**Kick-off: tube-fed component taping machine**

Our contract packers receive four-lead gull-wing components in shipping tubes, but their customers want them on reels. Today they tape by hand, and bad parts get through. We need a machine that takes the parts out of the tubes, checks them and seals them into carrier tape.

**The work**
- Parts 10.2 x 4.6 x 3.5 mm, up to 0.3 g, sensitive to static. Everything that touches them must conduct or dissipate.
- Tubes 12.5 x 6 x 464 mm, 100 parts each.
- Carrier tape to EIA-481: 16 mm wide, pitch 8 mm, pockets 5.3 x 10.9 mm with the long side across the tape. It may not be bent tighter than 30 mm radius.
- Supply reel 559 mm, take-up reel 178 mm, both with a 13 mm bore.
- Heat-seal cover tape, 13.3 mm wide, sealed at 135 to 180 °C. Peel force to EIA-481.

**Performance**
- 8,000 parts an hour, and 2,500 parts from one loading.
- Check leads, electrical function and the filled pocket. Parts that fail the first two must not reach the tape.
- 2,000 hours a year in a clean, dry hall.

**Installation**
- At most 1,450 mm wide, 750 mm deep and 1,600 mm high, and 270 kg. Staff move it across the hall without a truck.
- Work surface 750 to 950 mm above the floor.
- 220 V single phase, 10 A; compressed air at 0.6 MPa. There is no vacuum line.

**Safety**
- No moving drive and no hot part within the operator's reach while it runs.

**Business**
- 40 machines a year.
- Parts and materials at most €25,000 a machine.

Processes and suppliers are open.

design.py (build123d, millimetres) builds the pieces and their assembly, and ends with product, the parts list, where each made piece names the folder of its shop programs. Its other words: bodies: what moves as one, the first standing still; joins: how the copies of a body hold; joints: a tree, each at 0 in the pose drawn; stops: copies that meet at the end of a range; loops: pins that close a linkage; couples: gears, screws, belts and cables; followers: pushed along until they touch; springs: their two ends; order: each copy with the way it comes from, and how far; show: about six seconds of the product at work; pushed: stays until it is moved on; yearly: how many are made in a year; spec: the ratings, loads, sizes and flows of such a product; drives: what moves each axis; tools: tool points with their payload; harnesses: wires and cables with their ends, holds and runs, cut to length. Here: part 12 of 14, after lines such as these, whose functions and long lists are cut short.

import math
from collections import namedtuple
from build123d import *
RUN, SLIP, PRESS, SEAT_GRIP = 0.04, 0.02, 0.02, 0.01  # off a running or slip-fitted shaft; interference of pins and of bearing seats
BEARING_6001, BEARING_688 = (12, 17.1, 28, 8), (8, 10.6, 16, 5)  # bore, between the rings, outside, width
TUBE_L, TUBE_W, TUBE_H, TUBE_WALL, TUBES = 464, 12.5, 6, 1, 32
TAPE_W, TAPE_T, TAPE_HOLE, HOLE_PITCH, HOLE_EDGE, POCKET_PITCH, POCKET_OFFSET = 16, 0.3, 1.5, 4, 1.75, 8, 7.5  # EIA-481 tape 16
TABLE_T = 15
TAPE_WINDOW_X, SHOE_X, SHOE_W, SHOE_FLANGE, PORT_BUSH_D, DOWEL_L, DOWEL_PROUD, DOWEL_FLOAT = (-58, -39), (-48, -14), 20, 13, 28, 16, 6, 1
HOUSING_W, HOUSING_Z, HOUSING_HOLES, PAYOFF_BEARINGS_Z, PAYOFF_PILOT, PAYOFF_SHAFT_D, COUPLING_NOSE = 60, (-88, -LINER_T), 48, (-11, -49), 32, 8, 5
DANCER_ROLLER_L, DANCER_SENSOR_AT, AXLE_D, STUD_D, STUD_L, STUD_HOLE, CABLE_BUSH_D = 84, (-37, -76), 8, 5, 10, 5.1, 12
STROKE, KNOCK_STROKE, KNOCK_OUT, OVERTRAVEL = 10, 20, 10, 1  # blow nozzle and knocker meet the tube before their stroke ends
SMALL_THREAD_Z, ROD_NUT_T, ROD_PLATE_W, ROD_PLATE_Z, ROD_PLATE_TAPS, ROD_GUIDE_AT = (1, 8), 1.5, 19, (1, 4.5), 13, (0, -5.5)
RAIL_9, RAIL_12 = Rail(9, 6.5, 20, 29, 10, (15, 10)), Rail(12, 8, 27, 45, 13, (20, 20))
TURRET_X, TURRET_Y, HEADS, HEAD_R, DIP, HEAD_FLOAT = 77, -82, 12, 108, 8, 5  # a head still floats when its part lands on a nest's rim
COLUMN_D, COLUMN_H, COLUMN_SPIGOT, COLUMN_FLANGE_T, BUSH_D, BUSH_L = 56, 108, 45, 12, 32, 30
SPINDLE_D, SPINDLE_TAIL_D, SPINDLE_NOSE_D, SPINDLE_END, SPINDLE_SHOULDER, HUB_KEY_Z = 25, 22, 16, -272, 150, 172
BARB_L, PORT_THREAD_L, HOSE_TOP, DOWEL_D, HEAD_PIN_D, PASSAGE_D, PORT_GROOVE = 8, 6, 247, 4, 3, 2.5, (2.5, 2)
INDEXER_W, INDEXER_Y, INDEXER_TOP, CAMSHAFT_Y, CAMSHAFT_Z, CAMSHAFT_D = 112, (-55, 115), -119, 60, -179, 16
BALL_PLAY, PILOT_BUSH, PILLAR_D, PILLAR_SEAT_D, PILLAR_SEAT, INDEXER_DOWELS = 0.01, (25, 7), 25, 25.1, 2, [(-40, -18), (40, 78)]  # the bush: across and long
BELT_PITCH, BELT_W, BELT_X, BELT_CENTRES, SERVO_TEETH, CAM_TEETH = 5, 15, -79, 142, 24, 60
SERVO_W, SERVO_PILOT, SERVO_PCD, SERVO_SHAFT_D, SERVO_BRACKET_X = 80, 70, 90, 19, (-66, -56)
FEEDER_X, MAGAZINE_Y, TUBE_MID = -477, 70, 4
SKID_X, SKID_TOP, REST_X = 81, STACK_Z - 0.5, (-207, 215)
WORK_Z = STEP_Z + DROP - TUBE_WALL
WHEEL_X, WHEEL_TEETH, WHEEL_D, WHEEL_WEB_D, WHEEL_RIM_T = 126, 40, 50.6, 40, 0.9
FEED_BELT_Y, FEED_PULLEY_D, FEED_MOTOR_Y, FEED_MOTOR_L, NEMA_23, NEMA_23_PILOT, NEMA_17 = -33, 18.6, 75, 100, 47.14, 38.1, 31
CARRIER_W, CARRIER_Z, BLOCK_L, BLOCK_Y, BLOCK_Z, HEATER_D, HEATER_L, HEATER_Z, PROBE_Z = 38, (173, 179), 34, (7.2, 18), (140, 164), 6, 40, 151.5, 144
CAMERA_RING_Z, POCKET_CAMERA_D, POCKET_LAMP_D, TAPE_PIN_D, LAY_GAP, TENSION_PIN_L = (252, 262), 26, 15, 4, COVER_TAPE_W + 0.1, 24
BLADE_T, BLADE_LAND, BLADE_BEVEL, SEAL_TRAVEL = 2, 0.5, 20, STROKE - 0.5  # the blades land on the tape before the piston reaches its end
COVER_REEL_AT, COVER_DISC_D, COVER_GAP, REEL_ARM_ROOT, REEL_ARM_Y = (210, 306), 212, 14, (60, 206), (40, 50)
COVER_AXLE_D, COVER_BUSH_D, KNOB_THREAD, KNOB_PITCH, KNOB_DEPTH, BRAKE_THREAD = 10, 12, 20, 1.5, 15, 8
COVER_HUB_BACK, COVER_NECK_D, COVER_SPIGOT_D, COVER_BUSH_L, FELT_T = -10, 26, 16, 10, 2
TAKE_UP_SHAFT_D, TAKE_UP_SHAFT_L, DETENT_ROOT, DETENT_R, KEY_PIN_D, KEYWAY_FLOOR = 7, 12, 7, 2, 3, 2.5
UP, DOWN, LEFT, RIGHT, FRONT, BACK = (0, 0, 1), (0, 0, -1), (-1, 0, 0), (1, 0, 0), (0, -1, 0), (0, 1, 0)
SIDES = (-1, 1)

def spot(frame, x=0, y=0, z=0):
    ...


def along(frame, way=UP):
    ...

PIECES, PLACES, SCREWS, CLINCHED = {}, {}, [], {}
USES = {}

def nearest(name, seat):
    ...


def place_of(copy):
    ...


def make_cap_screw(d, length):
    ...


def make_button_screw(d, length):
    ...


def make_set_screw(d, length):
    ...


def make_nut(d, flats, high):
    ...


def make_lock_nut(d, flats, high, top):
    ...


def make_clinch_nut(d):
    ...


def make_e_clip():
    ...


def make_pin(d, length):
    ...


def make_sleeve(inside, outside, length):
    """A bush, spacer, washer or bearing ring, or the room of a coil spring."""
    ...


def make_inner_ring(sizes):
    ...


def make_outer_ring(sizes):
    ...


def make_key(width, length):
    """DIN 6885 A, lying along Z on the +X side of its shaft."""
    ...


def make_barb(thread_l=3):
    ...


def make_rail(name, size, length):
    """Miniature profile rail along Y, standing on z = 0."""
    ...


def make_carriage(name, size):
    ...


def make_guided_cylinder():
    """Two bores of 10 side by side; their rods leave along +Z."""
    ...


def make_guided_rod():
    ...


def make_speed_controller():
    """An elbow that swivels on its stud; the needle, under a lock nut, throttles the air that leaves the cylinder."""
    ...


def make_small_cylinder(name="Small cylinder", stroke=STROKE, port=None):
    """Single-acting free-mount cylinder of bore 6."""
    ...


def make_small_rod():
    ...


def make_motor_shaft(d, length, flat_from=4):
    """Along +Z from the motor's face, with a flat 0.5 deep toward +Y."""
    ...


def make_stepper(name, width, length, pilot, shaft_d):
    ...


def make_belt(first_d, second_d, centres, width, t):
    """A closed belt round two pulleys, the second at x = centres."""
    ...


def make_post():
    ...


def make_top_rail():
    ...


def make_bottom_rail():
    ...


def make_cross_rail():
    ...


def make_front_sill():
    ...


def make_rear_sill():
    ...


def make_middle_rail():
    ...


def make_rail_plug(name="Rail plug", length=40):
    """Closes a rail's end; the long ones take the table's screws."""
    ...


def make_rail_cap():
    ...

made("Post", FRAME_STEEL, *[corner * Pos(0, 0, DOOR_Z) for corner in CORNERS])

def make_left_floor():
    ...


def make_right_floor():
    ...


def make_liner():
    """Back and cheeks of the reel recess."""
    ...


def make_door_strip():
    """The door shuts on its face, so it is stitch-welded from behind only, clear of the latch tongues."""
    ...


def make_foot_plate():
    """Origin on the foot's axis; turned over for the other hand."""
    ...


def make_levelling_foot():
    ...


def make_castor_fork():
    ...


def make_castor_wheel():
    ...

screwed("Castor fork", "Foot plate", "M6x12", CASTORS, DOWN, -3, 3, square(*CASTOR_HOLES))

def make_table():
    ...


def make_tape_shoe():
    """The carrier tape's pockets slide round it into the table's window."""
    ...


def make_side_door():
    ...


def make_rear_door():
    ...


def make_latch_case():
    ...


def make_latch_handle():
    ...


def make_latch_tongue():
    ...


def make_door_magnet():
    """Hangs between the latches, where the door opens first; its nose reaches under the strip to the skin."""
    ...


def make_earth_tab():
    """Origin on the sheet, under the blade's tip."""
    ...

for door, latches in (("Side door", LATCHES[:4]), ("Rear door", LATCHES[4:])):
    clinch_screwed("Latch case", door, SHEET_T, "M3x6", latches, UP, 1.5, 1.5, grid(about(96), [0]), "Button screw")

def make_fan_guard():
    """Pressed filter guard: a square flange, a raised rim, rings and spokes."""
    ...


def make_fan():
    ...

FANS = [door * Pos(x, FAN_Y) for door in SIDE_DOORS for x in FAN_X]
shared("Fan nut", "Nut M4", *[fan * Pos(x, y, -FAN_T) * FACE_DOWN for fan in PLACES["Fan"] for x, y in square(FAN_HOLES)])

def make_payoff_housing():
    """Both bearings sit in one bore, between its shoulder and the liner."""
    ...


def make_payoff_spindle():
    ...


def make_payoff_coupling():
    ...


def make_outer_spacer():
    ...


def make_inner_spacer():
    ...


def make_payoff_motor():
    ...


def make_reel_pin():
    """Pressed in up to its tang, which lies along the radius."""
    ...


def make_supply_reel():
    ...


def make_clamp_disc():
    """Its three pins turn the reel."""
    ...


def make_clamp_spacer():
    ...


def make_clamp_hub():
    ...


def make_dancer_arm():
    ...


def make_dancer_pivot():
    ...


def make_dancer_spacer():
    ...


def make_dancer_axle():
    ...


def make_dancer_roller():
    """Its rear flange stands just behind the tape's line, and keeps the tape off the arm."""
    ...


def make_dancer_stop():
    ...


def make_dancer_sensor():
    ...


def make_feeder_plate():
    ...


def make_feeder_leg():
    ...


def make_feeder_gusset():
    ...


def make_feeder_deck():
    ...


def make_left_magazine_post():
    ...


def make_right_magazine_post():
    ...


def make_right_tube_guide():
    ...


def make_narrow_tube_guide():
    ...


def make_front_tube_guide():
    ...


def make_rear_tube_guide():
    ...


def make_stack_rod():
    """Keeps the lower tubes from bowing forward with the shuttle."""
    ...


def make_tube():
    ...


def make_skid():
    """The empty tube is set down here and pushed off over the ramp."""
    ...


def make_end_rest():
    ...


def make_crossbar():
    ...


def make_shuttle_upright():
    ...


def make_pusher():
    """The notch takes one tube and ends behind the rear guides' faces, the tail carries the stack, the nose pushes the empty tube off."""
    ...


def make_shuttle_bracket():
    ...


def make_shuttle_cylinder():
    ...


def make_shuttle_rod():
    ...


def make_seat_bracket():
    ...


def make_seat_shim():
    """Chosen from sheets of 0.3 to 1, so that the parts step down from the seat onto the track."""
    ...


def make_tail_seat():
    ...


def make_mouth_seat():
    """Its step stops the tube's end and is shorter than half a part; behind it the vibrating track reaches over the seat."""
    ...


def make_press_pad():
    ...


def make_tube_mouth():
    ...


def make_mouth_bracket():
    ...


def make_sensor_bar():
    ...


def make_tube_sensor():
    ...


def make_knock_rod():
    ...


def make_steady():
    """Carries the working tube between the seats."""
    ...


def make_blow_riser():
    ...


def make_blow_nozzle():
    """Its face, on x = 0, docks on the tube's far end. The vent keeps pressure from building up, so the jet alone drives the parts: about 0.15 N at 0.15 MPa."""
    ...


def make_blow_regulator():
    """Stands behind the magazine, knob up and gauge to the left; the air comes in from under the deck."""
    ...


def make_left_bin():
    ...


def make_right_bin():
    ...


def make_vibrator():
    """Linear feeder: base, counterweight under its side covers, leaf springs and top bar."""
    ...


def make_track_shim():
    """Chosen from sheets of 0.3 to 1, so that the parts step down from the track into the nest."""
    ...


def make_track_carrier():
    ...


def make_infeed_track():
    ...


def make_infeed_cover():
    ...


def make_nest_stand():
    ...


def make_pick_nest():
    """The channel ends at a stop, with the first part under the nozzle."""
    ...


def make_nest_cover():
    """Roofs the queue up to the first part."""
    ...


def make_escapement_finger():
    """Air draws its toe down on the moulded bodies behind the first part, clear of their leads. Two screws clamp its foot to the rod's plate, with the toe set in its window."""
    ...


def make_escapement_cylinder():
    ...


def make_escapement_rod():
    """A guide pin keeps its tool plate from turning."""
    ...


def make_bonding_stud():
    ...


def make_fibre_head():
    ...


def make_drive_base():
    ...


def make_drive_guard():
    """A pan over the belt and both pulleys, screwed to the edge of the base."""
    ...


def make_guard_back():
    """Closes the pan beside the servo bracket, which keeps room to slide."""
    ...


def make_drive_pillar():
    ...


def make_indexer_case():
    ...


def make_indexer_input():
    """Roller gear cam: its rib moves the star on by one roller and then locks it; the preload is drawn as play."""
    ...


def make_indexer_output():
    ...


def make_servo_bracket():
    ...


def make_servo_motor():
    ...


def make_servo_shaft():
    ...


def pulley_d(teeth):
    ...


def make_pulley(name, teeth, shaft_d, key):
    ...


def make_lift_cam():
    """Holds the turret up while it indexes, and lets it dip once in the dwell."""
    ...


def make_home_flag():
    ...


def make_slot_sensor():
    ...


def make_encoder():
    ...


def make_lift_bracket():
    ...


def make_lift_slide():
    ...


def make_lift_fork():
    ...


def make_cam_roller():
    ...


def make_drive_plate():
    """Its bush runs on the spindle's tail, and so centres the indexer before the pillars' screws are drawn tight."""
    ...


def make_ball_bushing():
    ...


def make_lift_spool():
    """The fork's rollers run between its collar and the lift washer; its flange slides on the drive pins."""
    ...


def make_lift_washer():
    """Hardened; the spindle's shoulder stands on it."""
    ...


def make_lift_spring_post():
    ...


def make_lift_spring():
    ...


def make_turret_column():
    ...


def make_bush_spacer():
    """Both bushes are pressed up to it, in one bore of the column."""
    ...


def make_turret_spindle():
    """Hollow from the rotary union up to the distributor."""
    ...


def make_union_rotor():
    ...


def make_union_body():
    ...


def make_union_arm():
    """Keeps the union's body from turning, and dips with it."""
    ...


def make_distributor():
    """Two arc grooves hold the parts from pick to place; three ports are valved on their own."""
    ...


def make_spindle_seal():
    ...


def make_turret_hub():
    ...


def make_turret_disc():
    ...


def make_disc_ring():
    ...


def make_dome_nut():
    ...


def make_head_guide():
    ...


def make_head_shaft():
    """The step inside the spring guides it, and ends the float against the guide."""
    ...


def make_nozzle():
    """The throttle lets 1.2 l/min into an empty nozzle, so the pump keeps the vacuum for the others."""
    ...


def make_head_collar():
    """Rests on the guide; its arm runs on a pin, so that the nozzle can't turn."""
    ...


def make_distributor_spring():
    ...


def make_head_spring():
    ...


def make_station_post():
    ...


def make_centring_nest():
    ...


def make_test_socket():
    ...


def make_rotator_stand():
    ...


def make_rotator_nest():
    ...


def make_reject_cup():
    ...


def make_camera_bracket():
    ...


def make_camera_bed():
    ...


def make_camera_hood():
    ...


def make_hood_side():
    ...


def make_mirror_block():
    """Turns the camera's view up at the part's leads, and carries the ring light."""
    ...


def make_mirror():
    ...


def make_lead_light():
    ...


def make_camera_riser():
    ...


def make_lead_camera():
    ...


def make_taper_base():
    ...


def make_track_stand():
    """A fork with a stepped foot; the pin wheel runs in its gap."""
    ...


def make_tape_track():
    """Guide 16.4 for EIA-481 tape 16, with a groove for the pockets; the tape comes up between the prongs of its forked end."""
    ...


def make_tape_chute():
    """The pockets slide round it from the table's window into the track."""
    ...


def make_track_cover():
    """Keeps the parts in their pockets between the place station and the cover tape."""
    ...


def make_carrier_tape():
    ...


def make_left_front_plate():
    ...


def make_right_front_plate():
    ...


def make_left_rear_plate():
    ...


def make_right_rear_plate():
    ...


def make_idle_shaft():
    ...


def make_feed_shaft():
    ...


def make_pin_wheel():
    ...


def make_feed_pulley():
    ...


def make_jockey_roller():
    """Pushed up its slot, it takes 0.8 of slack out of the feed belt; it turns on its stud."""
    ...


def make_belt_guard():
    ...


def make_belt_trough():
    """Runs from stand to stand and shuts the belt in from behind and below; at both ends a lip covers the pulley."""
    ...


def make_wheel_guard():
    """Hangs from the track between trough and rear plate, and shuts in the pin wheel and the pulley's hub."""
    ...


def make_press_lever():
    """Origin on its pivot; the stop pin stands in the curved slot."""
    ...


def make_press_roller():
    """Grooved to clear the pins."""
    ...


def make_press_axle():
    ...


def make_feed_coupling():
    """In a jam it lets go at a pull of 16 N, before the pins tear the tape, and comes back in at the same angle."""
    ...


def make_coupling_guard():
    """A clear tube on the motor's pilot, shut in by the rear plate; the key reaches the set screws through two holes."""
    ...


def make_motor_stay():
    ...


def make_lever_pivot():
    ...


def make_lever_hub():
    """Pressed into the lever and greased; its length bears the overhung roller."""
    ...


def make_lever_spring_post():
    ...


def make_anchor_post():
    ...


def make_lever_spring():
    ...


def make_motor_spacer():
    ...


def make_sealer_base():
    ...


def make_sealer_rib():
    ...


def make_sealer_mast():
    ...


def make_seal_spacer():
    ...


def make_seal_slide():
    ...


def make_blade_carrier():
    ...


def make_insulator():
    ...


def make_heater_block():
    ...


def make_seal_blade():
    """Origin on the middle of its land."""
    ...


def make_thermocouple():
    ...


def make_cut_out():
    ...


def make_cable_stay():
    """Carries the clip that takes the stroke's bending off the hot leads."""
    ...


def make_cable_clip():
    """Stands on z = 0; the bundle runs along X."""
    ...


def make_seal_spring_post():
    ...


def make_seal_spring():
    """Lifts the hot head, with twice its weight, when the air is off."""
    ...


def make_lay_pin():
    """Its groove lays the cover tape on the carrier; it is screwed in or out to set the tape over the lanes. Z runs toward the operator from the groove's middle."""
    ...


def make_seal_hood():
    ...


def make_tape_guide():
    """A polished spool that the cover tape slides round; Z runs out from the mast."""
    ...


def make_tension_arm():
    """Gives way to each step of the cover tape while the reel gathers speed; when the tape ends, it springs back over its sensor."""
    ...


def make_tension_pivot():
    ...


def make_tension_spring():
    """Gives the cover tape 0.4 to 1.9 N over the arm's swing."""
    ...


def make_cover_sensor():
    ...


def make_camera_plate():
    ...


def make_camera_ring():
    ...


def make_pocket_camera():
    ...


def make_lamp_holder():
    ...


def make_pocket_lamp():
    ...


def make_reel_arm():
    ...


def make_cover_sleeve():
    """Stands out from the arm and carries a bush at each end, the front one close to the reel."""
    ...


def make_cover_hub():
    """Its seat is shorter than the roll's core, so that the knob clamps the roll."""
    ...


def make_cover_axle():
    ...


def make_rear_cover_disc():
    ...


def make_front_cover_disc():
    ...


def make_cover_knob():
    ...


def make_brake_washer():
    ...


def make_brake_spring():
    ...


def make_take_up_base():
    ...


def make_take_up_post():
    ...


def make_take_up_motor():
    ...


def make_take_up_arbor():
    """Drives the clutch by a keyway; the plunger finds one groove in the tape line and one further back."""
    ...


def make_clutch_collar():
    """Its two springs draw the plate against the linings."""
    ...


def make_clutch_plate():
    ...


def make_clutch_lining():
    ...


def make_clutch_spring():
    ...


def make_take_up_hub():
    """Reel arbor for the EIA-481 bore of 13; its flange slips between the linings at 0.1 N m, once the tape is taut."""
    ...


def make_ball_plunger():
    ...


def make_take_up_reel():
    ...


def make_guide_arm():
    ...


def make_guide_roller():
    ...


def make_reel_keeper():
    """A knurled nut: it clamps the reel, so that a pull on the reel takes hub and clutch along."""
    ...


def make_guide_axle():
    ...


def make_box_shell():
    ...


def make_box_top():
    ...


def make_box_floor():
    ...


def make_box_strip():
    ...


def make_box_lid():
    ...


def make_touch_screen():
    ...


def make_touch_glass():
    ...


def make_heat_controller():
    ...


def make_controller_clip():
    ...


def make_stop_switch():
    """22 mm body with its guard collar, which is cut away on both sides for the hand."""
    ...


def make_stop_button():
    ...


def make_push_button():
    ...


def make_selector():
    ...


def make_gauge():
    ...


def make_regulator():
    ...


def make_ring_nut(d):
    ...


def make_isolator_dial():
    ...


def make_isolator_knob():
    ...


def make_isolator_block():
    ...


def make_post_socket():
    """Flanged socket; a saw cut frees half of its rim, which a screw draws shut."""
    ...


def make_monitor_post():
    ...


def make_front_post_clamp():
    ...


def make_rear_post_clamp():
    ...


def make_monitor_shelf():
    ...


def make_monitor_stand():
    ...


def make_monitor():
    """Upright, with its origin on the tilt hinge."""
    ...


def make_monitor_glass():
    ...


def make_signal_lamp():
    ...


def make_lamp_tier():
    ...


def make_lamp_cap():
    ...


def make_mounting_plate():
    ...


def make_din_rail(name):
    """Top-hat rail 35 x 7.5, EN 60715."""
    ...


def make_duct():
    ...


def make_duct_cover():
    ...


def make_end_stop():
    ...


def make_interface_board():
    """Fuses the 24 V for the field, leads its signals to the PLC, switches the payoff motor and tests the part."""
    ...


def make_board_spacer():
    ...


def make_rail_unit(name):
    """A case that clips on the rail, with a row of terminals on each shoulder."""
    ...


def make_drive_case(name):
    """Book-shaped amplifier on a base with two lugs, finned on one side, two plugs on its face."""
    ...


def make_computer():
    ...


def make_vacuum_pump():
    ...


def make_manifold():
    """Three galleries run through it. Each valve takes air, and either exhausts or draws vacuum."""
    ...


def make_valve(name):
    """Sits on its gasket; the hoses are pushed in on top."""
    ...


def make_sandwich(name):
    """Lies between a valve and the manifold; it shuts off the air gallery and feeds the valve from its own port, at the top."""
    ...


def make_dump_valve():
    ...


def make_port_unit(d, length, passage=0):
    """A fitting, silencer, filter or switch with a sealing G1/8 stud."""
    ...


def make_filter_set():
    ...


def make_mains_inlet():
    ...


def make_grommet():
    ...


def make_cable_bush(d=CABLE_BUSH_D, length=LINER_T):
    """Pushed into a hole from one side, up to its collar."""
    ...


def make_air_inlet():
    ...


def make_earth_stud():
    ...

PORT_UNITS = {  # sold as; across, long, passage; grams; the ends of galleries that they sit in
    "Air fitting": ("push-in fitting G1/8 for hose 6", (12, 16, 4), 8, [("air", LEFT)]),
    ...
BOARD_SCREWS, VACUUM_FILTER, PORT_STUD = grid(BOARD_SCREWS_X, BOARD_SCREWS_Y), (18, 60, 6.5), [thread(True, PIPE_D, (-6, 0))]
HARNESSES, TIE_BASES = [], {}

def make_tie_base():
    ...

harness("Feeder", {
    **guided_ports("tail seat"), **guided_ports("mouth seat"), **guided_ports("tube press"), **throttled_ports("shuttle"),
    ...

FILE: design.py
def copies(name, piece):
    return [place * piece for place in PLACES[name]]


if __name__ == "__main__":
    assembly = Compound(children=[
        *copies("Post", make_post()),  # Post
        *copies("Top rail", make_top_rail()),  # Top rail
        *copies("Bottom rail", make_bottom_rail()),  # Bottom rail
        *copies("Cross rail", make_cross_rail()),  # Cross rail
        *copies("Front sill", make_front_sill()),  # Front sill
        *copies("Rear sill", make_rear_sill()),  # Rear sill
        *copies("Middle rail", make_middle_rail()),  # Middle rail
        *copies("Rail plug", make_rail_plug()),  # Rail plug
        *copies("Rail cap", make_rail_cap()),  # Rail cap
        *copies("Left floor", make_left_floor()),  # Left floor
        *copies("Right floor", make_right_floor()),  # Right floor
        *copies("Liner", make_liner()),  # Liner
        *copies("Door strip", make_door_strip()),  # Door strip
        *copies("Foot plate", make_foot_plate()),  # Foot plate
        *copies("Levelling foot", make_levelling_foot()),  # Levelling foot
        *copies("Foot nut", make_nut(16, 24, 14.8)),  # Foot nut
        *copies("Castor fork", make_castor_fork()),  # Castor fork
        *copies("Castor wheel", make_castor_wheel()),  # Castor wheel
        *copies("Table", make_table()),  # Table
        *copies("Port bush", make_cable_bush(PORT_BUSH_D, TABLE_T)),  # Port bush
        *copies("Tape shoe", make_tape_shoe()),  # Tape shoe
        *copies("Side door", make_side_door()),  # Side door
        *copies("Rear door", make_rear_door()),  # Rear door
        *copies("Latch case", make_latch_case()),  # Latch case
        *copies("Latch handle", make_latch_handle()),  # Latch handle
        *copies("Latch tongue", make_latch_tongue()),  # Latch tongue
        *copies("Tongue washer", make_sleeve(4.3, 9, 0.8)),  # Tongue washer
        *copies("Door magnet", make_door_magnet()),  # Door magnet
        *copies("Earth tab", make_earth_tab()),  # Earth tab
        *copies("Fan guard", make_fan_guard()),  # Fan guard
        *copies("Fan", make_fan()),  # Fan
        *copies("Payoff housing", make_payoff_housing()),  # Payoff housing
        *copies("Payoff bearing outer", make_outer_ring(BEARING_6001)),  # Payoff bearing outer
        *copies("Payoff bearing inner", make_inner_ring(BEARING_6001)),  # Payoff bearing inner
        *copies("Outer spacer", make_outer_spacer()),  # Outer spacer
        *copies("Inner spacer", make_inner_spacer()),  # Inner spacer
        *copies("Payoff spindle", make_payoff_spindle()),  # Payoff spindle
        *copies("Payoff coupling", make_payoff_coupling()),  # Payoff coupling
        *copies("Payoff motor", make_payoff_motor()),  # Payoff motor
        *copies("Payoff motor shaft", make_motor_shaft(PAYOFF_SHAFT_D, 19)),  # Payoff motor shaft
        *copies("Supply reel", make_supply_reel()),  # Supply reel
        *copies("Clamp disc", make_clamp_disc()),  # Clamp disc
        *copies("Clamp spacer", make_clamp_spacer()),  # Clamp spacer
        *copies("Clamp hub", make_clamp_hub()),  # Clamp hub
        *copies("Dancer arm", make_dancer_arm()),  # Dancer arm
        *copies("Dancer pivot", make_dancer_pivot()),  # Dancer pivot
        *copies("Dancer spacer", make_dancer_spacer()),  # Dancer spacer
        *copies("Dancer axle", make_dancer_axle()),  # Dancer axle
        *copies("Dancer roller", make_dancer_roller()),  # Dancer roller
        *copies("Dancer stop", make_dancer_stop()),  # Dancer stop
        *copies("Dancer sensor", make_dancer_sensor()),  # Dancer sensor
        *copies("Feeder plate", make_feeder_plate()),  # Feeder plate
        *copies("Feeder leg", make_feeder_leg()),  # Feeder leg
        *copies("Feeder gusset", make_feeder_gusset()),  # Feeder gusset
        *copies("Feeder deck", make_feeder_deck()),  # Feeder deck
        *copies("Left magazine post", make_left_magazine_post()),  # Left magazine post
        *copies("Right magazine post", make_right_magazine_post()),  # Right magazine post
        *copies("Right tube guide", make_right_tube_guide()),  # Right tube guide
        *copies("Narrow tube guide", make_narrow_tube_guide()),  # Narrow tube guide
        *copies("Front tube guide", make_front_tube_guide()),  # Front tube guide
        *copies("Rear tube guide", make_rear_tube_guide()),  # Rear tube guide
        *copies("Stack rod", make_stack_rod()),  # Stack rod
        *copies("Tube", make_tube()),  # Tube
        *copies("Working tube", make_tube()),  # Working tube
        *copies("Skid", make_skid()),  # Skid
        *copies("End rest", make_end_rest()),  # End rest
        *copies("Shuttle rail", make_rail("Shuttle rail", RAIL_9, 120)),  # Shuttle rail
        *copies("Shuttle carriage", make_carriage("Shuttle carriage", RAIL_9)),  # Shuttle carriage
        *copies("Crossbar", make_crossbar()),  # Crossbar
        *copies("Shuttle upright", make_shuttle_upright()),  # Shuttle upright
        *copies("Pusher", make_pusher()),  # Pusher
        *copies("Shuttle bracket", make_shuttle_bracket()),  # Shuttle bracket
        *copies("Shuttle cylinder", make_shuttle_cylinder()),  # Shuttle cylinder
        *copies("Shuttle rod", make_shuttle_rod()),  # Shuttle rod
        *copies("Guided cylinder", make_guided_cylinder()),  # Guided cylinder
        *copies("Guided rod", make_guided_rod()),  # Guided rod
        *copies("Small cylinder", make_small_cylinder()),  # Small cylinder
        *copies("Small rod", make_small_rod()),  # Small rod
        *copies("Knock cylinder", make_small_cylinder("Knock cylinder", KNOCK_STROKE)),  # Knock cylinder
        *copies("Knock rod", make_knock_rod()),  # Knock rod
        *copies("Seat bracket", make_seat_bracket()),  # Seat bracket
        *copies("Seat shim", make_seat_shim()),  # Seat shim
        *copies("Tail seat", make_tail_seat()),  # Tail seat
        *copies("Mouth seat", make_mouth_seat()),  # Mouth seat
        *copies("Press pad", make_press_pad()),  # Press pad
        *copies("Tube mouth", make_tube_mouth()),  # Tube mouth
        *copies("Mouth bracket", make_mouth_bracket()),  # Mouth bracket
        *copies("Sensor bar", make_sensor_bar()),  # Sensor bar
        *copies("Tube sensor", make_tube_sensor()),  # Tube sensor
        *copies("Steady", make_steady()),  # Steady
        *copies("Blow riser", make_blow_riser()),  # Blow riser
        *copies("Blow nozzle", make_blow_nozzle()),  # Blow nozzle
        *copies("Rod nut", make_nut(3, 5.5, ROD_NUT_T)),  # Rod nut
        *copies("Blow regulator", make_blow_regulator()),  # Blow regulator
        *copies("Speed controller", make_speed_controller()),  # Speed controller
        *copies("Left bin", make_left_bin()),  # Left bin
        *copies("Right bin", make_right_bin()),  # Right bin
        *copies("Vibrator", make_vibrator()),  # Vibrator
        *copies("Track shim", make_track_shim()),  # Track shim
        *copies("Track carrier", make_track_carrier()),  # Track carrier
        *copies("Infeed track", make_infeed_track()),  # Infeed track
        *copies("Bonding stud", make_bonding_stud()),  # Bonding stud
        *copies("Infeed cover", make_infeed_cover()),  # Infeed cover
        *copies("Nest stand", make_nest_stand()),  # Nest stand
        *copies("Pick nest", make_pick_nest()),  # Pick nest
        *copies("Escapement finger", make_escapement_finger()),  # Escapement finger
        *copies("Nest cover", make_nest_cover()),  # Nest cover
        *copies("Escapement cylinder", make_escapement_cylinder()),  # Escapement cylinder
        *copies("Escapement rod", make_escapement_rod()),  # Escapement rod
        *copies("Fibre head", make_fibre_head()),  # Fibre head
        *copies("Drive base", make_drive_base()),  # Drive base
        *copies("Drive guard", make_drive_guard()),  # Drive guard
        *copies("Guard back", make_guard_back()),  # Guard back
        *copies("Drive pillar", make_drive_pillar()),  # Drive pillar
        *copies("Indexer case", make_indexer_case()),  # Indexer case
        *copies("Indexer input", make_indexer_input()),  # Indexer input
        *copies("Indexer output", make_indexer_output()),  # Indexer output
        *copies("Servo bracket", make_servo_bracket()),  # Servo bracket
        *copies("Servo motor", make_servo_motor()),  # Servo motor
        *copies("Servo shaft", make_servo_shaft()),  # Servo shaft
        *copies("Servo pulley", make_pulley("Servo pulley", SERVO_TEETH, SERVO_SHAFT_D, 6)),  # Servo pulley
        *copies("Cam pulley", make_pulley("Cam pulley", CAM_TEETH, CAMSHAFT_D, 5)),  # Cam pulley
        *copies("Drive belt", make_belt(pulley_d(CAM_TEETH), pulley_d(SERVO_TEETH), BELT_CENTRES, BELT_W, 1.7)),  # Drive belt
        *copies("Servo key", make_key(6, 20)),  # Servo key
        *copies("Key", make_key(5, 18)),  # Key
        *copies("Lift cam", make_lift_cam()),  # Lift cam
        *copies("Home flag", make_home_flag()),  # Home flag
        *copies("Slot sensor", make_slot_sensor()),  # Slot sensor
        *copies("Encoder", make_encoder()),  # Encoder
        *copies("Lift bracket", make_lift_bracket()),  # Lift bracket
        *copies("Lift rail", make_rail("Lift rail", RAIL_12, 100)),  # Lift rail
        *copies("Lift carriage", make_carriage("Lift carriage", RAIL_12)),  # Lift carriage
        *copies("Lift slide", make_lift_slide()),  # Lift slide
        *copies("Lift fork", make_lift_fork()),  # Lift fork
        *copies("Cam roller", make_cam_roller()),  # Cam roller
        *copies("Lift spring post", make_lift_spring_post()),  # Lift spring post
        *copies("Lift spring", make_lift_spring()),  # Lift spring
        *copies("Drive plate", make_drive_plate()),  # Drive plate
        *copies("Drive pin", make_pin(8, 50)),  # Drive pin
        *copies("Pilot bush", make_sleeve(SPINDLE_TAIL_D + SLIP, *PILOT_BUSH)),  # Pilot bush
        *copies("Lift spool", make_lift_spool()),  # Lift spool
        *copies("Lift washer", make_lift_washer()),  # Lift washer
        *copies("Ball bushing", make_ball_bushing()),  # Ball bushing
        *copies("Turret column", make_turret_column()),  # Turret column
        *copies("Spindle bush", make_sleeve(SPINDLE_D, BUSH_D, BUSH_L)),  # Spindle bush
        *copies("Bush spacer", make_bush_spacer()),  # Bush spacer
        *copies("Turret spindle", make_turret_spindle()),  # Turret spindle
        *copies("Union rotor", make_union_rotor()),  # Union rotor
        *copies("Union body", make_union_body()),  # Union body
        *copies("Union arm", make_union_arm()),  # Union arm
        *copies("Distributor pin", make_pin(4, 30)),  # Distributor pin
        *copies("Distributor spring", make_distributor_spring()),  # Distributor spring
        *copies("Distributor", make_distributor()),  # Distributor
        *copies("Spindle seal", make_spindle_seal()),  # Spindle seal
        *copies("Turret hub", make_turret_hub()),  # Turret hub
        *copies("Turret disc", make_turret_disc()),  # Turret disc
        *copies("Disc ring", make_disc_ring()),  # Disc ring
        *copies("Hub washer", make_sleeve(13, 24, 2.5)),  # Hub washer
        *copies("Dome nut", make_dome_nut()),  # Dome nut
        *copies("Head guide", make_head_guide()),  # Head guide
        *copies("Head shaft", make_head_shaft()),  # Head shaft
        *copies("Head spring", make_head_spring()),  # Head spring
        *copies("Nozzle", make_nozzle()),  # Nozzle
        *copies("Head collar", make_head_collar()),  # Head collar
        *copies("Barb", make_barb()),  # Barb
        *copies("Port barb", make_barb(PORT_THREAD_L)),  # Port barb
        *copies("Station post", make_station_post()),  # Station post
        *copies("Centring nest", make_centring_nest()),  # Centring nest
        *copies("Test socket", make_test_socket()),  # Test socket
        *copies("Test pin", make_pin(1, 11)),  # Test pin
        *copies("Rotator stand", make_rotator_stand()),  # Rotator stand
        *copies("Rotator motor", make_stepper("Rotator motor", 42, 40, 22 - SLIP, 5)),  # Rotator motor
        *copies("Rotator shaft", make_motor_shaft(5, 24)),  # Rotator shaft
        *copies("Rotator nest", make_rotator_nest()),  # Rotator nest
        *copies("Reject cup", make_reject_cup()),  # Reject cup
        *copies("Camera bracket", make_camera_bracket()),  # Camera bracket
        *copies("Camera bed", make_camera_bed()),  # Camera bed
        *copies("Camera hood", make_camera_hood()),  # Camera hood
        *copies("Hood side", make_hood_side()),  # Hood side
        *copies("Mirror block", make_mirror_block()),  # Mirror block
        *copies("Mirror", make_mirror()),  # Mirror
        *copies("Lead light", make_lead_light()),  # Lead light
        *copies("Camera riser", make_camera_riser()),  # Camera riser
        *copies("Lead camera", make_lead_camera()),  # Lead camera
        *copies("Taper base", make_taper_base()),  # Taper base
        *copies("Track stand", make_track_stand()),  # Track stand
        *copies("Tape track", make_tape_track()),  # Tape track
        *copies("Tape chute", make_tape_chute()),  # Tape chute
        *copies("Track cover", make_track_cover()),  # Track cover
        *copies("Carrier tape", make_carrier_tape()),  # Carrier tape
        *copies("Left front plate", make_left_front_plate()),  # Left front plate
        *copies("Left rear plate", make_left_rear_plate()),  # Left rear plate
        *copies("Right front plate", make_right_front_plate()),  # Right front plate
        *copies("Right rear plate", make_right_rear_plate()),  # Right rear plate
        *copies("Wheel bearing outer", make_outer_ring(BEARING_688)),  # Wheel bearing outer
        *copies("Wheel bearing inner", make_inner_ring(BEARING_688)),  # Wheel bearing inner
        *copies("Idle shaft", make_idle_shaft()),  # Idle shaft
        *copies("Feed shaft", make_feed_shaft()),  # Feed shaft
        *copies("Pin wheel", make_pin_wheel()),  # Pin wheel
        *copies("Feed pulley", make_feed_pulley()),  # Feed pulley
        *copies("Feed belt", make_belt(FEED_PULLEY_D, FEED_PULLEY_D, 2 * WHEEL_X, 6, 0.8)),  # Feed belt
        *copies("Belt guard", make_belt_guard()),  # Belt guard
        *copies("Belt trough", make_belt_trough()),  # Belt trough
        *copies("Jockey roller", make_jockey_roller()),  # Jockey roller
        *copies("Wheel guard", make_wheel_guard()),  # Wheel guard
        *copies("Press lever", make_press_lever()),  # Press lever
        *copies("Lever hub", make_lever_hub()),  # Lever hub
        *copies("Lever pivot", make_lever_pivot()),  # Lever pivot
        *copies("Press axle", make_press_axle()),  # Press axle
        *copies("Press roller", make_press_roller()),  # Press roller
        *copies("Roller clip", make_e_clip()),  # Roller clip
        *copies("Lever spring post", make_lever_spring_post()),  # Lever spring post
        *copies("Anchor post", make_anchor_post()),  # Anchor post
        *copies("Lever spring", make_lever_spring()),  # Lever spring
        *copies("Motor spacer", make_motor_spacer()),  # Motor spacer
        *copies("Feed motor", make_stepper("Feed motor", 57, FEED_MOTOR_L, NEMA_23_PILOT, 8)),  # Feed motor
        *copies("Feed motor shaft", make_motor_shaft(8, 21)),  # Feed motor shaft
        *copies("Feed coupling", make_feed_coupling()),  # Feed coupling
        *copies("Coupling guard", make_coupling_guard()),  # Coupling guard
        *copies("Motor stay", make_motor_stay()),  # Motor stay
        *copies("Sealer base", make_sealer_base()),  # Sealer base
        *copies("Sealer rib", make_sealer_rib()),  # Sealer rib
        *copies("Sealer mast", make_sealer_mast()),  # Sealer mast
        *copies("Seal spacer", make_seal_spacer()),  # Seal spacer
        *copies("Seal rail", make_rail("Seal rail", RAIL_9, 60)),  # Seal rail
        *copies("Seal carriage", make_carriage("Seal carriage", RAIL_9)),  # Seal carriage
        *copies("Seal slide", make_seal_slide()),  # Seal slide
        *copies("Blade carrier", make_blade_carrier()),  # Blade carrier
        *copies("Insulator", make_insulator()),  # Insulator
        *copies("Heater block", make_heater_block()),  # Heater block
        *copies("Seal blade", make_seal_blade()),  # Seal blade
        *copies("Heater", make_pin(6, HEATER_L)),  # Heater
        *copies("Thermocouple", make_thermocouple()),  # Thermocouple
        *copies("Seal hood", make_seal_hood()),  # Seal hood
        *copies("Tape guide", make_tape_guide()),  # Tape guide
        *copies("Tension arm", make_tension_arm()),  # Tension arm
        *copies("Tension pin", make_pin(TAPE_PIN_D, TENSION_PIN_L)),  # Tension pin
        *copies("Lay pin", make_lay_pin()),  # Lay pin
        *copies("Tension pivot", make_tension_pivot()),  # Tension pivot
        *copies("Tension spring", make_tension_spring()),  # Tension spring
        *copies("Cover sensor", make_cover_sensor()),  # Cover sensor
        *copies("Cut-out", make_cut_out()),  # Cut-out
        *copies("Cable stay", make_cable_stay()),  # Cable stay
        *copies("Cable clip", make_cable_clip()),  # Cable clip
        *copies("Seal spring post", make_seal_spring_post()),  # Seal spring post
        *copies("Seal spring", make_seal_spring()),  # Seal spring
        *copies("Camera plate", make_camera_plate()),  # Camera plate
        *copies("Camera ring", make_camera_ring()),  # Camera ring
        *copies("Pocket camera", make_pocket_camera()),  # Pocket camera
        *copies("Lamp holder", make_lamp_holder()),  # Lamp holder
        *copies("Pocket lamp", make_pocket_lamp()),  # Pocket lamp
        *copies("Reel arm", make_reel_arm()),  # Reel arm
        *copies("Cover sleeve", make_cover_sleeve()),  # Cover sleeve
        *copies("Cover bush", make_sleeve(COVER_AXLE_D, COVER_BUSH_D, COVER_BUSH_L)),  # Cover bush
        *copies("Cover hub", make_cover_hub()),  # Cover hub
        *copies("Cover axle", make_cover_axle()),  # Cover axle
        *copies("Brake washer", make_brake_washer()),  # Brake washer
        *copies("Thrust washer", make_sleeve(10.5, 20, 2)),  # Thrust washer
        *copies("Brake spring", make_brake_spring()),  # Brake spring
        *copies("Brake nut", make_lock_nut(BRAKE_THREAD, 13, 6.8, 9.2)),  # Brake nut
        *copies("Rear cover disc", make_rear_cover_disc()),  # Rear cover disc
        *copies("Cover tape", make_sleeve(76, 170, COVER_GAP)),  # Cover tape
        *copies("Front cover disc", make_front_cover_disc()),  # Front cover disc
        *copies("Cover knob", make_cover_knob()),  # Cover knob
        *copies("Take-up base", make_take_up_base()),  # Take-up base
        *copies("Take-up post", make_take_up_post()),  # Take-up post
        *copies("Take-up motor", make_take_up_motor()),  # Take-up motor
        *copies("Take-up shaft", make_motor_shaft(TAKE_UP_SHAFT_D, TAKE_UP_SHAFT_L)),  # Take-up shaft
        *copies("Take-up arbor", make_take_up_arbor()),  # Take-up arbor
        *copies("Clutch collar", make_clutch_collar()),  # Clutch collar
        *copies("Clutch lining", make_clutch_lining()),  # Clutch lining
        *copies("Clutch plate", make_clutch_plate()),  # Clutch plate
        *copies("Clutch spring", make_clutch_spring()),  # Clutch spring
        *copies("Take-up hub", make_take_up_hub()),  # Take-up hub
        *copies("Ball plunger", make_ball_plunger()),  # Ball plunger
        *copies("Reel pin", make_reel_pin()),  # Reel pin
        *copies("Take-up reel", make_take_up_reel()),  # Take-up reel
        *copies("Reel keeper", make_reel_keeper()),  # Reel keeper
        *copies("Guide arm", make_guide_arm()),  # Guide arm
        *copies("Guide axle", make_guide_axle()),  # Guide axle
        *copies("Guide roller", make_guide_roller()),  # Guide roller
        *copies("Box shell", make_box_shell()),  # Box shell
        *copies("Box top", make_box_top()),  # Box top
        *copies("Box floor", make_box_floor()),  # Box floor
        *copies("Box strip", make_box_strip()),  # Box strip
        *copies("Box lid", make_box_lid()),  # Box lid
        *copies("Touch screen", make_touch_screen()),  # Touch screen
        *copies("Touch glass", make_touch_glass()),  # Touch glass
        *copies("Heat controller", make_heat_controller()),  # Heat controller
        *copies("Controller clip", make_controller_clip()),  # Controller clip
        *copies("Stop switch", make_stop_switch()),  # Stop switch
        *copies("Stop button", make_stop_button()),  # Stop button
        *copies("Stop nut", make_ring_nut(22)),  # Stop nut
        *copies("Push button", make_push_button()),  # Push button
        *copies("Selector", make_selector()),  # Selector
        *copies("Button nut", make_nut(16, 24, 8)),  # Button nut
        *copies("Gauge", make_gauge()),  # Gauge
        *copies("Gauge nut", make_ring_nut(36)),  # Gauge nut
        *copies("Regulator", make_regulator()),  # Regulator
        *copies("Regulator nut", make_ring_nut(30)),  # Regulator nut
        *copies("Isolator dial", make_isolator_dial()),  # Isolator dial
        *copies("Isolator knob", make_isolator_knob()),  # Isolator knob
        *copies("Isolator block", make_isolator_block()),  # Isolator block
        *copies("Post socket", make_post_socket()),  # Post socket
        *copies("Monitor post", make_monitor_post()),  # Monitor post
        *copies("Front post clamp", make_front_post_clamp()),  # Front post clamp
        *copies("Rear post clamp", make_rear_post_clamp()),  # Rear post clamp
        *copies("Monitor shelf", make_monitor_shelf()),  # Monitor shelf
        *copies("Monitor stand", make_monitor_stand()),  # Monitor stand
        *copies("Monitor", make_monitor()),  # Monitor
        *copies("Monitor glass", make_monitor_glass()),  # Monitor glass
        *copies("Signal lamp", make_signal_lamp()),  # Signal lamp
        *copies("Lower tier", make_lamp_tier()),  # Lower tier
        *copies("Middle tier", make_lamp_tier()),  # Middle tier
        *copies("Upper tier", make_lamp_tier()),  # Upper tier
        *copies("Lamp cap", make_lamp_cap()),  # Lamp cap
        *copies("Mounting plate", make_mounting_plate()),  # Mounting plate
        *copies("Power rail", make_din_rail("Power rail")),  # Power rail
        *copies("DIN rail", make_din_rail("DIN rail")),  # DIN rail
        *copies("End stop", make_end_stop()),  # End stop
        *copies("Duct", make_duct()),  # Duct
        *copies("Duct cover", make_duct_cover()),  # Duct cover
        *copies("Breaker", make_rail_unit("Breaker")),  # Breaker
        *copies("Contactor", make_rail_unit("Contactor")),  # Contactor
        *copies("Power supply", make_rail_unit("Power supply")),  # Power supply
        *copies("Safety relay", make_rail_unit("Safety relay")),  # Safety relay
        *copies("PLC", make_rail_unit("PLC")),  # PLC
        *copies("Output module", make_rail_unit("Output module")),  # Output module
        *copies("Fuse terminals", make_rail_unit("Fuse terminals")),  # Fuse terminals
        *copies("Earth bar", make_rail_unit("Earth bar")),  # Earth bar
        *copies("Heater terminals", make_rail_unit("Heater terminals")),  # Heater terminals
        *copies("Heater relay", make_rail_unit("Heater relay")),  # Heater relay
        *copies("Motor relays", make_rail_unit("Motor relays")),  # Motor relays
        *copies("Vibrator controller", make_rail_unit("Vibrator controller")),  # Vibrator controller
        *copies("Fibre amplifier", make_rail_unit("Fibre amplifier")),  # Fibre amplifier
        *copies("Interface board", make_interface_board()),  # Interface board
        *copies("Board spacer", make_board_spacer()),  # Board spacer
        *copies("Servo drive", make_drive_case("Servo drive")),  # Servo drive
        *copies("Stepper drive", make_drive_case("Stepper drive")),  # Stepper drive
        *copies("Feed drive", make_drive_case("Feed drive")),  # Feed drive
        *copies("Computer", make_computer()),  # Computer
        *copies("Vacuum pump", make_vacuum_pump()),  # Vacuum pump
        *copies("Manifold", make_manifold()),  # Manifold
        *copies("Supply plate", make_sandwich("Supply plate")),  # Supply plate
        *copies("Double-acting valve", make_valve("Double-acting valve")),  # Double-acting valve
        *copies("Single-acting valve", make_valve("Single-acting valve")),  # Single-acting valve
        *copies("Vacuum valve", make_valve("Vacuum valve")),  # Vacuum valve
        *copies("Air fitting", make_port_unit(*PORT_UNITS["Air fitting"][1])),  # Air fitting
        *copies("Vacuum fitting", make_port_unit(*PORT_UNITS["Vacuum fitting"][1])),  # Vacuum fitting
        *copies("Silencer", make_port_unit(*PORT_UNITS["Silencer"][1])),  # Silencer
        *copies("Pressure switch", make_port_unit(*PORT_UNITS["Pressure switch"][1])),  # Pressure switch
        *copies("Vacuum switch", make_port_unit(*PORT_UNITS["Vacuum switch"][1])),  # Vacuum switch
        *copies("Vacuum filter", make_port_unit(*VACUUM_FILTER)),  # Vacuum filter
        *copies("Filter set", make_filter_set()),  # Filter set
        *copies("Dump valve", make_dump_valve()),  # Dump valve
        *copies("Mains inlet", make_mains_inlet()),  # Mains inlet
        *copies("Grommet", make_grommet()),  # Grommet
        *copies("Cable bush", make_cable_bush()),  # Cable bush
        *copies("Air inlet", make_air_inlet()),  # Air inlet
        *copies("Bulkhead nut", make_nut(16, 20, 5)),  # Bulkhead nut
        *copies("Earth stud", make_earth_stud()),  # Earth stud
        *copies("Tie base", make_tie_base()),  # Tie base
        *copies("Lock nut M5", make_lock_nut(STUD_D, 8, 4.7, 6.2)),  # Lock nut M5

        *copies("Nut M4", make_nut(4, 7, 3.2)),  # Nut M4
        *copies("Long pin", make_pin(3, 24)),  # Long pin
        *copies("Short pin", make_pin(3, 12)),  # Short pin
        *copies("Dowel pin", make_pin(DOWEL_D, DOWEL_L)),  # Dowel pin
        *copies("Clinch nut M3", make_clinch_nut(3)),  # Clinch nut M3
        *copies("Clinch nut M4", make_clinch_nut(4)),  # Clinch nut M4
        *copies("Button screw M3x6", make_button_screw(3, 6)),  # Button screw M3x6
        *copies("Button screw M3x8", make_button_screw(3, 8)),  # Button screw M3x8
        *copies("Button screw M4x8", make_button_screw(4, 8)),  # Button screw M4x8
        *copies("Button screw M4x35", make_button_screw(4, 35)),  # Button screw M4x35
        *copies("Button screw M5x12", make_button_screw(5, 12)),  # Button screw M5x12
        *copies("Cap screw M3x8", make_cap_screw(3, 8)),  # Cap screw M3x8
        *copies("Cap screw M3x10", make_cap_screw(3, 10)),  # Cap screw M3x10
        *copies("Cap screw M3x12", make_cap_screw(3, 12)),  # Cap screw M3x12
        *copies("Cap screw M3x20", make_cap_screw(3, 20)),  # Cap screw M3x20
        *copies("Cap screw M3x25", make_cap_screw(3, 25)),  # Cap screw M3x25
        *copies("Cap screw M3x30", make_cap_screw(3, 30)),  # Cap screw M3x30
        *copies("Cap screw M3x40", make_cap_screw(3, 40)),  # Cap screw M3x40
        *copies("Cap screw M4x8", make_cap_screw(4, 8)),  # Cap screw M4x8
        *copies("Cap screw M4x10", make_cap_screw(4, 10)),  # Cap screw M4x10
        *copies("Cap screw M4x12", make_cap_screw(4, 12)),  # Cap screw M4x12
        *copies("Cap screw M4x16", make_cap_screw(4, 16)),  # Cap screw M4x16
        *copies("Cap screw M4x20", make_cap_screw(4, 20)),  # Cap screw M4x20
        *copies("Cap screw M4x45", make_cap_screw(4, 45)),  # Cap screw M4x45
        *copies("Cap screw M4x60", make_cap_screw(4, 60)),  # Cap screw M4x60
        *copies("Cap screw M5x16", make_cap_screw(5, 16)),  # Cap screw M5x16
        *copies("Cap screw M5x20", make_cap_screw(5, 20)),  # Cap screw M5x20
        *copies("Cap screw M5x25", make_cap_screw(5, 25)),  # Cap screw M5x25
        *copies("Cap screw M5x40", make_cap_screw(5, 40)),  # Cap screw M5x40
        *copies("Cap screw M6x12", make_cap_screw(6, 12)),  # Cap screw M6x12
        *copies("Cap screw M6x20", make_cap_screw(6, 20)),  # Cap screw M6x20
        *copies("Cap screw M6x30", make_cap_screw(6, 30)),  # Cap screw M6x30
        *copies("Cap screw M6x60", make_cap_screw(6, 60)),  # Cap screw M6x60
        *copies("Cap screw M8x25", make_cap_screw(8, 25)),  # Cap screw M8x25
        *copies("Set screw M3x4", make_set_screw(3, 4)),  # Set screw M3x4
        *copies("Set screw M5x8", make_set_screw(5, 8)),  # Set screw M5x8
        *copies("Set screw M8x10", make_set_screw(8, 10)),  # Set screw M8x10
    ])

# Bodies, joins, joints and the order of assembly

def every(names):
    """Copies from a list of names; a piece's name or use stands for all its copies."""
    return [copy for name in names.split(", ") for copy in USES.get(name) or ([f"{name}-{k + 1}" for k in range(len(PLACES[name]))] if name in PLACES else [name])]


def body(names):
    """Copies that move as one, with the nuts and screws that go into them."""
    members = every(names)
    members += [nut for nut, (sheet, _) in CLINCHED.items() if sheet in members]
    return members + [screw.copy for screw in SCREWS if screw.into in members]


def joined(names, to, how):
    return [[copy, to if to not in PLACES else nearest(to, place_of(copy)), how] for copy in every(names)]


def joint(kind, name, moves, frame, travel=None, on="frame", way=UP, **more):
    return {"name": name, "type": kind, "on": on, "moves": moves, "at": spot(frame), "axis": along(frame, way), **({"range": list(travel)} if travel else {}), **more}


def stops(name, travel, first, second):
    return [{"joint": name, "at": end, "between": [first, second]} for end in travel]


def spring(copy, length, start, end):
    return {"copy": copy, "from": [start, spot(place_of(copy))], "to": [end, spot(place_of(copy), z=length)]}


def put(names, way=UP, travel=60, **more):
    return {"put": every(names), **(more or {"from": list(way), "travel": travel})}


def each(names, way=UP, travel=30):
    """One step a copy; way is in the copy's own frame."""
    return [put(copy, along(place_of(copy), way), travel) for copy in every(names)]


def bench(name, *steps):
    return {"group": name, "steps": list(steps)}


def with_nuts(copy):
    """A sheet, and what is clinched into it from behind."""
    return put(copy), put(", ".join(nut for nut, (sheet, _) in CLINCHED.items() if sheet == copy), along(place_of(copy), DOWN), 15)


def with_screws(steps, groups, loose):
    """The steps, each followed by the screws whose pieces are now all there; a group gets its tie bases last."""
    order, there = [], set()
    for step in steps:
        if "group" in step:
            inner, groups["@" + step["group"]] = with_screws(step["steps"], groups, loose)
            order.append({**step, "steps": inner})
            continue
        order.append(step if there else {"put": step["put"]})
        there.update(*[groups.get(copy, [copy]) for copy in step["put"]])
        batches = {}
        for screw in [s for s in loose.values() if there.issuperset((*s.through, s.into, *s.onto))]:
            way_in = (tuple(along(screw.seat, (0, 0, screw.length + screw.sink + 1))), *REACHED_FROM.get((*screw.through, screw.into)[0], ()))
            batches.setdefault(way_in, []).append(loose.pop(screw.copy).copy)
        order += [{"put": batch, "path": [list(move) for move in way_in]} for way_in, batch in batches.items()]
    return order + [put(base, along(place_of(base)), 10) for base, host in TIE_BASES.items() if any(WELDED_AS.get(host, host) in step.get("put", ()) for step in steps)], there


NUMBERS = range(1, HEADS + 1)
WELDED_AS = {"Left floor-1": "@left floor", "Right floor-1": "@right floor"}  # their tie bases wait until the frame is welded
DOOR_COPIES = {"right door": "Side door-1", "left door": "Side door-2", "rear door": "Rear door-1"}
LATCH_DOORS = dict(enumerate([door for door in DOOR_COPIES for _ in SIDES], 1))
ENDS = {1: "Left", 2: "Right"}
FAN_NUTS = {n: ", ".join(USES["Fan nut"][4 * n - 4:4 * n]) for n in range(1, len(FANS) + 1)}
TAPE_PER_DEGREE, KNOCK_TRAVEL = WHEEL_TEETH * HOLE_PITCH / 360, KNOCK_STROKE - KNOCK_OUT - OVERTRAVEL
AIR_SLIDES = {  # cylinder, rod, what the rod carries, travel along the rod, newtons at 0.5 MPa
    "shuttle": ("Shuttle cylinder-1", "Shuttle rod-1", "Shuttle nut, Crossbar, Shuttle carriage, Shuttle upright, Pusher, Tube-1", (0, MAGAZINE_Y), 100),  # the tube rides along until the seats lift it out
    "tail seat": ("Guided cylinder-1", "Guided rod-1", "Tail seat, Seat shim-1", (-STROKE, 0), 78),
    "mouth seat": ("Guided cylinder-2", "Guided rod-2", "Mouth seat, Seat shim-2", (-STROKE, 0), 78),
    "tube press": ("Guided cylinder-3", "Guided rod-3", "Press pad", (-STROKE, 0), 78),
    "seal": ("Guided cylinder-4", "Guided rod-4", "Seal slide, Seal carriage, Blade carrier, Insulator, Heater block, Seal blade, Heater, Thermocouple, Seal hood, "
             "Carrier dowel, Cut-out, Cable stay, Cable clip, Seal spring post-2", (0, SEAL_TRAVEL), 78),
    "left steady": ("Small cylinder-1", "Small rod-1", "Steady-1", (-STROKE, 0), 10),
    "right steady": ("Small cylinder-2", "Small rod-2", "Steady-2", (-STROKE, 0), 10),
    "blow nozzle": ("Small cylinder-3", "Small rod-3", "Blow nozzle, Rod nut, Blow barb", (OVERTRAVEL - STROKE, 0), 10),
    "escapement": ("Escapement cylinder-1", "Escapement rod-1", "Escapement finger", (0, STROKE), 5),  # air on the rod's side, less the spring
    "knocker": ("Knock cylinder-1", "Knock rod-1", "", (-KNOCK_OUT, KNOCK_TRAVEL), 10),
}
WORK_STOPS = {"seal": ("Seal blade-1", "Carrier tape-1"), "blow nozzle": ("Blow nozzle-1", "Working tube-1"), "knocker": ("Knock rod-1", "Working tube-1")}  # these strokes end on the work
TUBE_RELEASED = {"blow nozzle": OVERTRAVEL - STROKE, "tube press": -STROKE, "left steady": -STROKE, "right steady": -STROKE, "tail seat": SKID_TOP - WORK_Z, "mouth seat": SKID_TOP - WORK_Z}

BODIES = {
    "frame": [],
    "servo rotor": body("Servo shaft, Servo key, Servo pulley"),
    "camshaft": body("Indexer input, Key-1, Key-2, Cam pulley, Lift cam, Home flag"),
    "index plate": body("Indexer output, Drive plate, Drive pin, Pilot bush"),
    "lift": body("Lift slide, Lift carriage, Lift fork, Cam roller, Lift spring post-2, Union arm, Union body, Bulkhead nut-2"),  # the cam rollers turn on their studs
    "turret": body("Turret spindle, Lift spool, Lift washer, Ball bushing, Union rotor, Key-3, Turret hub, Disc dowel, Turret disc, Disc ring, Hub washer, Dome nut, Head guide, Head pin, Head spring, Hub barb"),
    "distributor": body("Distributor, Spindle seal, Port barb"),
    **{f"head {n}": body(f"Head shaft-{n}, Nozzle-{n}, Head collar-{n}, Barb-{n}") for n in NUMBERS},
    "rotator": body("Rotator shaft, Rotator nest, Origin vane"),
    **{name: body(f"{rod}, {load}" if load else rod) for name, (_, rod, load, _, _) in AIR_SLIDES.items()},
    "working tube": body("Working tube"),
    "feed wheel": body("Feed motor shaft, Feed coupling, Feed shaft, Pin wheel-2, Feed pulley-2, Wheel bearing inner-2, Wheel bearing inner-4"),  # in a jam the coupling's halves part
    "idle wheel": body("Idle shaft, Pin wheel-1, Feed pulley-1, Wheel bearing inner-1, Wheel bearing inner-3"),
    "tape": body("Carrier tape"),
    **{f"lever {n}": body(f"Press lever-{n}, Lever hub-{n}, Press axle-{n}, Roller clip-{n}, Lever spring post-{n}") for n in ENDS},
    **{f"press roller {n}": body(f"Press roller-{n}") for n in ENDS},
    "tension arm": body("Tension arm, Tension pin, Lever spring post-4"),
    "cover reel": body("Cover hub, Cover axle, Brake washer, Thrust washer, Brake spring, Brake nut, Rear cover disc, Cover tape, Front cover disc, Cover knob"),
    "take-up arbor": body("Take-up shaft, Take-up arbor"),
    "clutch": body("Clutch collar, Key pin, Ball plunger, Clutch lining, Clutch plate, Clutch spring"),  # the plate floats on its two sprung screws, which are set with thread locker
    "take-up reel": body("Take-up hub, Reel pin-4, Take-up reel, Reel keeper"),
    "guide roller": body("Guide roller"),
    "payoff": body("Payoff motor shaft, Payoff coupling, Payoff spindle, Payoff bearing inner, Inner spacer, Supply reel, Clamp disc, Reel pin-1, Reel pin-2, Reel pin-3, Clamp spacer, Clamp hub"),
    "dancer": body("Dancer arm, Dancer hub, Dancer axle"),
    "dancer roller": body("Dancer roller"),
    "right door": body(f"Side door-1, Earth tab-1, Latch case-1, Latch case-2, Fan-1, Fan-2, Fan guard-1, Fan guard-2, {FAN_NUTS[1]}, {FAN_NUTS[2]}"),
    "left door": body(f"Side door-2, Earth tab-2, Latch case-3, Latch case-4, Fan-3, Fan-4, Fan guard-3, Fan guard-4, {FAN_NUTS[3]}, {FAN_NUTS[4]}"),
    "rear door": body("Rear door, Earth tab-3, Latch case-5, Latch case-6"),
    **{f"latch {n}": body(f"Latch handle-{n}, Latch tongue-{n}, Tongue washer-{n}") for n in LATCH_DOORS},
    "monitor": body("Monitor, Monitor glass"),
    "isolator": body("Isolator knob"),
    "stop button": body("Stop button"),
}

JOINS = [
    # MIG welds of the frame and the control box
    *joined("Post, Rail cap, Foot plate", "Bottom rail", "weld"), *joined("Post, Rail plug, Door strip-1, Door strip-2", "Top rail", "weld"),
    *joined("Bottom rail, Middle rail", "Front sill", "weld"), *joined("Bottom rail, Middle rail", "Rear sill", "weld"), *joined("Top rail, Door strip-3", "Cross rail", "weld"),
    *joined("Left floor, Right floor", "Bottom rail", "weld"), *joined("Left floor, Right floor", "Middle rail", "weld"),
    *joined("Post-1, Post-2, Top rail", "Liner", "weld"), *joined("Box top, Box floor, Box strip", "Box shell", "weld"),
    *joined("Payoff bearing outer", "Payoff housing", "press"), *joined("Payoff bearing inner", "Payoff spindle", "press"), *joined("Reel pin-1, Reel pin-2, Reel pin-3", "Clamp disc", "press"),
    *joined("Dancer hub", "Dancer arm", "press"), *joined("Stack rod", "Front tube guide", "press"), *joined("Origin vane", "Rotator nest", "press"),
    *joined("Tube-1", "Pusher-1", "rests"), *joined("Tube-1", "Pusher-2", "rests"), *[[f"Tube-{n + 1}", f"Tube-{n}", "rests"] for n in range(2, TUBES)],
